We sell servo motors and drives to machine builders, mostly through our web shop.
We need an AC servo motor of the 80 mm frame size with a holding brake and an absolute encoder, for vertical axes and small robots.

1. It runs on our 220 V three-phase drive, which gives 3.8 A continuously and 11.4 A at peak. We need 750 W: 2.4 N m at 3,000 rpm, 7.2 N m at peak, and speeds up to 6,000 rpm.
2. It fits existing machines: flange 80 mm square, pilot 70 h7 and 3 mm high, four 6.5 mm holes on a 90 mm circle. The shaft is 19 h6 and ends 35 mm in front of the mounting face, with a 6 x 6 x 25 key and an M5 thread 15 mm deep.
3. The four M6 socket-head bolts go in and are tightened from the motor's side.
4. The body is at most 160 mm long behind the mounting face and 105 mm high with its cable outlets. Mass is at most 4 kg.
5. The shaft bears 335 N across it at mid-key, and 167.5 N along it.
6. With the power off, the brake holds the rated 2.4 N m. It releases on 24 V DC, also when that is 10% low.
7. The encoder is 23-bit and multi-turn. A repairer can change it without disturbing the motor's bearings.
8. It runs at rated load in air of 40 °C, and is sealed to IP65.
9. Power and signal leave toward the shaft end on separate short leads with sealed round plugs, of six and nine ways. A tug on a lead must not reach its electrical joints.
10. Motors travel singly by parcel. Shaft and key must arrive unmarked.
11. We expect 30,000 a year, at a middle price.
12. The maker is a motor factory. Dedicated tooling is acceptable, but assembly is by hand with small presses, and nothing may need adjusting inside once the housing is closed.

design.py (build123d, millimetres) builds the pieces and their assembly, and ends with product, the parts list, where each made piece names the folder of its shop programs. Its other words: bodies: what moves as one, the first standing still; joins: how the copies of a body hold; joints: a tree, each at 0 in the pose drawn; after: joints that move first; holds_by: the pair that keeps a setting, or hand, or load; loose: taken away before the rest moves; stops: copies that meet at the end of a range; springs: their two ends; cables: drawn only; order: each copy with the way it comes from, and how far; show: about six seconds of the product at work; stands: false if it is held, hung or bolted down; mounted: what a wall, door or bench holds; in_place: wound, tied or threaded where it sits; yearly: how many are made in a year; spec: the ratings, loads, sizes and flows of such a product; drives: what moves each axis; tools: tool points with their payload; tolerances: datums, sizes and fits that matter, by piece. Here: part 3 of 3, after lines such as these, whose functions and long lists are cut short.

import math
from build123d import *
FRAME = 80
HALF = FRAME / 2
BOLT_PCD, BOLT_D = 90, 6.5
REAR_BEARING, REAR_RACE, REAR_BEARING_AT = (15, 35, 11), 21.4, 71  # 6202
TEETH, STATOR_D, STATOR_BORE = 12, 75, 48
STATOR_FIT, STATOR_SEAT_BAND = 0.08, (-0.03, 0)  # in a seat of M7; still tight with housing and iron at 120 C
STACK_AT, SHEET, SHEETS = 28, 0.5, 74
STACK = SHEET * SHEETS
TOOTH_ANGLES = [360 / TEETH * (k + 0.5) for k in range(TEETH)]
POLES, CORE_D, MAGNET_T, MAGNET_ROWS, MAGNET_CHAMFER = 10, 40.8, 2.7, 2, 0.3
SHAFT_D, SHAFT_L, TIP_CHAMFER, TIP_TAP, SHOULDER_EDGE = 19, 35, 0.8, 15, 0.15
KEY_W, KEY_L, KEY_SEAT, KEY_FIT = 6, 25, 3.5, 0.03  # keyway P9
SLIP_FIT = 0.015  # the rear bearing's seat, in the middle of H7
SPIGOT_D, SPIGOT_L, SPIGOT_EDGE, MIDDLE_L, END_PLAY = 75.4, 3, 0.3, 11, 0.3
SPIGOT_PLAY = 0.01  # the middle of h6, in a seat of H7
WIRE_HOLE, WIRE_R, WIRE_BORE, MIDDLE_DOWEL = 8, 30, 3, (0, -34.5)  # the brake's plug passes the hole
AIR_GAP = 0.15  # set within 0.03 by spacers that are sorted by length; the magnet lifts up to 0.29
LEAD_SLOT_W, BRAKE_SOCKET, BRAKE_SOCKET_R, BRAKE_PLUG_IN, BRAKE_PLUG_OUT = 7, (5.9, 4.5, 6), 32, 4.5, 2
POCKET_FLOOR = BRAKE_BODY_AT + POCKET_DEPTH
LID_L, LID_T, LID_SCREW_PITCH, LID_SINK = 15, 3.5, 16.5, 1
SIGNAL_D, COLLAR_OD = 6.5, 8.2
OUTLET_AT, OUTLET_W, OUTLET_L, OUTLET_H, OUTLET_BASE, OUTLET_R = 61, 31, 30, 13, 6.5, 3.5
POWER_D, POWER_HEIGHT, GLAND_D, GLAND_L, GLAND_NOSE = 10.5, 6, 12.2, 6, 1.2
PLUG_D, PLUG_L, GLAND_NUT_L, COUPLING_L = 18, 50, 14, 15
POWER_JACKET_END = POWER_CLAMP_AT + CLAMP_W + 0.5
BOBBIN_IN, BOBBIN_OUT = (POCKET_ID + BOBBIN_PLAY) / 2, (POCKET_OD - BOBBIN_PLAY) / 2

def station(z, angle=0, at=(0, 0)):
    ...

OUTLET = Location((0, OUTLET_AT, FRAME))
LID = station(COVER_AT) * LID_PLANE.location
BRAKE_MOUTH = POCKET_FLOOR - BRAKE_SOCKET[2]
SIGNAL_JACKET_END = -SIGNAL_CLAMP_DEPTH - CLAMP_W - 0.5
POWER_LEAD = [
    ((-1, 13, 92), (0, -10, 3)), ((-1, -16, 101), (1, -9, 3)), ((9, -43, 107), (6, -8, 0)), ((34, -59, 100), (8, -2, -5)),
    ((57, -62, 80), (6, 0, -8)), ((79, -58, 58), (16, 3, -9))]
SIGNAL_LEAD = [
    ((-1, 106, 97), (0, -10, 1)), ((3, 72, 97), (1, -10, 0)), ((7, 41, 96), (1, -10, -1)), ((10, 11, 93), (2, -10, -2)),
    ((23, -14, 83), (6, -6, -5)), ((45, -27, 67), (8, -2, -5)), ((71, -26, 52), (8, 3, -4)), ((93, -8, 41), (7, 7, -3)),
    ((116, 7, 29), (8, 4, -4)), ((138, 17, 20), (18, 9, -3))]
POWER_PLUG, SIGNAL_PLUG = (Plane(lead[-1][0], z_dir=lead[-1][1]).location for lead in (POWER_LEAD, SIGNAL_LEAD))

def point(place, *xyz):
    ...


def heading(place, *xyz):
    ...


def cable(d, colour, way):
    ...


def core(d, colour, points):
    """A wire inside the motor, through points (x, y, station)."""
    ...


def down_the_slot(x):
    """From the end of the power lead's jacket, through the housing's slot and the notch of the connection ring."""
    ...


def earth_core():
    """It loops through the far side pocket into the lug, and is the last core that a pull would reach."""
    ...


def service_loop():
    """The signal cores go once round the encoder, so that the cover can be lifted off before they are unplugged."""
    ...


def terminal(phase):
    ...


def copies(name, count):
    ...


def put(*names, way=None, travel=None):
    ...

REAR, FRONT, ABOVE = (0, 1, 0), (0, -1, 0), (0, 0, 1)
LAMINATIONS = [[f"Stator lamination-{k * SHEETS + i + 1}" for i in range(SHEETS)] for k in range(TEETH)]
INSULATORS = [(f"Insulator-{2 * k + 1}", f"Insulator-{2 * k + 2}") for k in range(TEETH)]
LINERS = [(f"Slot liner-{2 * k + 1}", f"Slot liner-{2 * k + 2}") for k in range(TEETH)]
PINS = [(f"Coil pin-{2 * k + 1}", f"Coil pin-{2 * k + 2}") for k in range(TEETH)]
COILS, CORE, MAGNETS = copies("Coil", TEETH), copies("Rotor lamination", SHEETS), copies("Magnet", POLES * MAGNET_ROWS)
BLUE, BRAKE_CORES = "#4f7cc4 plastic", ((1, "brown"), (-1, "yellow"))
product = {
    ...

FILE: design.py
    # Supplies; all come from the servo drive, which is left out with its fuses, overload model, stop circuit, brake relay and suppressor
    #   220 V three-phase, 3.8 A (11.4 A peak): power plug 1, 2, 3 - cores U, V, W of 0.75 mm2 - connection ring - twelve coils in star, two paths of two to a phase
    #   Protective earth: power plug 4 - green core - lug and screw on the stator housing - brake housing, by the bare joint face - outlet, by its screws
    #   24 V, 0.47 A: power plug 5, 6 - two cores of 0.2 mm2 - brake plug - coil; without it the springs hold the shaft
    #   5 V, 0.1 A, the 3.6 V backup pair, the RS-485 pair and the screen: signal plug - signal lead - board plug - encoder
    "cables": [
        cable(POWER_D, "black", [
            (point(OUTLET, 0, POWER_JACKET_END, POWER_HEIGHT), FRONT),
            (point(OUTLET, 0, -GLAND_NOSE - OUTLET_L / 2, POWER_HEIGHT), FRONT),
            *POWER_LEAD, (point(POWER_PLUG, 0, 0, PLUG_L / 2), POWER_LEAD[-1][1])]),
        cable(SIGNAL_D, "black", [
            (point(LID, 0, 0, SIGNAL_JACKET_END), heading(LID, 0, 0, 1)), (point(LID, 0, 0, LID_T), heading(LID, 0, 0, 1)),
            *SIGNAL_LEAD, (point(SIGNAL_PLUG, 0, 0, PLUG_L / 2), SIGNAL_LEAD[-1][1])]),
        core(3, "grey", service_loop()),  # six cores and the screen's wire in one sleeve
        core(1.6, "red", [*down_the_slot(0), (1.6, 31.6, 76.6), (6, 27, 77.8), (17, 19.5, 77.8), (26, 10.5, 77.6), (31.2, 3.5, 76.2), terminal("U")]),
        core(1.6, "white", [*down_the_slot(1.7), (4.6, 32.4, 75.5), (9, 30, 76), (13.8, 28.6, 75.5), terminal("V")]),
        core(1.6, "blue", [*down_the_slot(-1.7), (-4.6, 32.4, 75.5), (-9, 30, 76), (-13.8, 28.6, 75.5), terminal("W")]),
        core(1.6, "green", earth_core()),
        *[core(1.2, colour, [*down_the_slot(3.1 * side), (2.9 * side, 33, 76.8), (1.6 * side, 31.2, 80), (0.7 * side, WIRE_R, 83.5),
                             (0.7 * side, WIRE_R, 88), (0.7 * side, 33, 96), (side, BRAKE_SOCKET_R, BRAKE_MOUTH - BRAKE_PLUG_OUT)])
          for side, colour in BRAKE_CORES],
        *[core(1.2, colour, [(side, BRAKE_SOCKET_R - BRAKE_SOCKET[1] / 2, POCKET_FLOOR - 1), (side, 28, POCKET_FLOOR - 1.4),
                             (side, BOBBIN_OUT, POCKET_FLOOR - 2.2)]) for side, colour in BRAKE_CORES],
    ],
    "order": [
        *[{"group": f"segment {k + 1}", "steps": [
            put(stack[0]), *[put(sheet, way=REAR, travel=3) for sheet in stack[1:]],
            put(INSULATORS[k][0], way=FRONT, travel=6), put(INSULATORS[k][1], way=REAR, travel=6),
            *[put(liner, way=heading(station(0, TOOTH_ANGLES[k]), 0, side, 0), travel=10) for liner, side in zip(LINERS[k], (1, -1))],
            put(*PINS[k], way=REAR, travel=8), {"put": [COILS[k]], "in_place": "wound"}]} for k, stack in enumerate(LAMINATIONS)],
        {"group": "stator", "steps": [  # on a mandrel, in a band
            put("@segment 1"), *[put(f"@segment {k + 1}", way=REAR, travel=55) for k in range(1, TEETH)],
            put("Connection ring-1", way=REAR, travel=10)]},
        {"group": "rotor pack", "steps": [put(CORE[0]), *[put(sheet, way=REAR, travel=3) for sheet in CORE[1:]]]},
        {"group": "rotor", "steps": [
            put("Shaft-1"), put("Balance ring-1", way=REAR, travel=110), put("@rotor pack", way=REAR, travel=110),
            put(*MAGNETS[:POLES], way=REAR, travel=110), put(*MAGNETS[POLES:], way=REAR, travel=90),
            put("Magnet sleeve-1", way=REAR, travel=110), put("Balance ring-2", way=REAR, travel=70),
            put("Rear bearing inner ring-1", "Rear bearing outer ring-1", way=REAR, travel=65),
            put("Brake hub-1", way=REAR, travel=48)]},  # pressed with the shaft's tip on the anvil, and balanced with the rotor
        {"group": "middle cover", "steps": [
            put("Middle cover-1"), put("Dowel-2", way=REAR, travel=10), put("Wave spring-1", way=FRONT, travel=15)]},
        {"group": "brake coil", "steps": [put("Brake bobbin-1"), {"put": ["Brake coil-1"], "in_place": "wound"}]},
        {"group": "brake", "steps": [
            put("Brake body-1"), put("@brake coil", way=FRONT, travel=16), put("Brake socket-1", way=ABOVE, travel=8),
            put(*copies("Brake spring", 6), way=FRONT, travel=15),
            put("Armature-1", way=FRONT, travel=12), put(*copies("Brake spacer", 6), way=FRONT, travel=10),
            put("Friction disc-1", way=FRONT, travel=10), put("Brake end plate-1", way=FRONT, travel=10),
            put(*copies("End plate screw", 3), way=FRONT, travel=20)]},
        {"group": "encoder", "steps": [
            put("Encoder body-1", "Encoder board-1", "Encoder hub-1"), put("Encoder spring-1", way=FRONT, travel=8),
            put(*copies("Spring screw", 2), way=FRONT, travel=8)]},
        {"group": "encoder cover", "steps": [  # on the signal lead, which is threaded through lid, grommet and cover, and then crimped
            put("Encoder cover-1"), put("Signal lead clamp-1", way=heading(LID, 0, 1, -1), travel=20)]},
        put("Stator housing-1"),
        put("@stator", way=REAR, travel=60),  # varnished, into the housing at 150 C, before the greased bearing
        # The power lead is earthed and anchored first; then its phase cores are soldered to the ring through the open end
        put("Power gasket-1", way=ABOVE, travel=10),
        put("Power lead clamp-1", way=ABOVE, travel=10),
        put("Earth lug-1", way=ABOVE, travel=10),
        put("Earth lock washer-1", way=ABOVE, travel=10),
        put("Earth screw-1", way=ABOVE, travel=14),
        put("Power outlet-1", way=ABOVE, travel=16),
        put(*copies("Outlet screw", 4), way=ABOVE, travel=20),
        put("Front bearing outer ring-1", "Front bearing inner ring-1", way=REAR, travel=80),
        put("Bore circlip-1", way=REAR, travel=65),
        put("@rotor", way=REAR, travel=120),
        put("Shaft circlip-1", way=FRONT, travel=42),
        put("Dowel-1", way=REAR, travel=10),
        put("@middle cover", way=REAR, travel=65),  # over the brake hub; the brake's plug goes through its wire hole
        put("Wire grommet-1", way=REAR, travel=8),
        put("O-ring-1", way=REAR, travel=12),
        put("@brake", way=REAR, travel=50),  # released with 24 V, so that the disc finds the hub
        put(*copies("Brake screw", 3), way=REAR, travel=40),
        {"put": ["Brake plug-1"], "path": [[0, -BRAKE_PLUG_IN - 0.2, 0], [0, 0, 10]]},
        put("Dust disc-1", way=REAR, travel=25),  # pressed with the shaft's bare tip on the anvil and the housing hanging free
        put("Brake housing-1", way=REAR, travel=58),
        put(*copies("Body screw", 4), way=REAR, travel=60),
        put(*copies("Rear wall screw", 3), way=REAR, travel=20),
        put("Shaft seal-1", way=FRONT, travel=42),  # over a sleeve that covers keyway and shoulder
        put("@encoder", way=REAR, travel=14),
        put("Hub screw-1", way=REAR, travel=16),
        put(*copies("Wing screw", 2), way=REAR, travel=22),
        put("Encoder board plug-1", way=ABOVE, travel=8),
        put("Cover gasket-1", way=REAR, travel=22),
        put("@encoder cover", way=REAR, travel=22),
        put(*copies("Cover screw", 4), way=REAR, travel=32),
        put("Encoder grommet-1", way=heading(LID, 0, 0, 1), travel=10),
        put("Encoder outlet lid-1", way=heading(LID, 0, 0, 1), travel=12),
        put(*copies("Lid screw", 2), way=heading(LID, 0, 0, 1), travel=12),
        put("Power plug-1", "Power plug gland nut-1", "Power plug coupling nut-1", way=POWER_LEAD[-1][1], travel=25),
        put("Signal plug-1", "Signal plug gland nut-1", "Signal plug coupling nut-1", way=(2, 1, 0), travel=25),
        put("Key-1", way=ABOVE, travel=10),
        put("Nameplate-1", way=(1, 0, 0), travel=8),
        put("Shaft cap-1", way=FRONT, travel=32),
    ],
    "show": [
        {"move": {"shipping cap": 40}, "seconds": 0.8},
        {"move": {"brake release": AIR_GAP}, "seconds": 0.4},
        {"move": {"shaft": 90}, "seconds": 0.8},
        {"move": {"shaft": -180}, "seconds": 1.2},
        {"move": {"shaft": 1080}, "seconds": 2.8},
        {"move": {"brake release": 0}, "seconds": 0.4},
    ],
    "spec": {
        "size": [None, None, FRAME + OUTLET_H],
        "grams": 3460,
        "volts": 220, "watts": 750, "ip": 65,
        "mates": [["Stator housing-1", f"PCD {BOLT_PCD}"], ["Shaft-1", "M5"]],
        "loads": [
            {"on": "Shaft-1", "newtons": 335, "way": [0, 0, -1], "at": [0, KEY_L / 2 - SHAFT_L, HALF]},
            {"on": "Shaft-1", "newtons": 167.5, "way": REAR, "at": [0, -SHAFT_L, HALF]},
            {"joint": "shaft", "newton_metres": 7.2},
        ],
    },
    # The stator's seat sets its shrink fit; the middle cover's spigot and bearing seat set the rotor true to the stator
    "tolerances": {
        "Stator housing": {"features": [{"at": [STATOR_D / 2, 0, STACK_AT + STACK / 2], "size": list(STATOR_SEAT_BAND)}]},
        "Middle cover": {"features": [
            {"at": [(SPIGOT_D - SPIGOT_PLAY) / 2, 0, SPIGOT_L], "size": "js6"},
            {"at": [(REAR_BEARING[1] + SLIP_FIT) / 2, 0, 0], "size": "JS7"}]},
    },
    "stands": False,  # in use it hangs on its flange
    "mounted": ["Stator housing-1"],
}
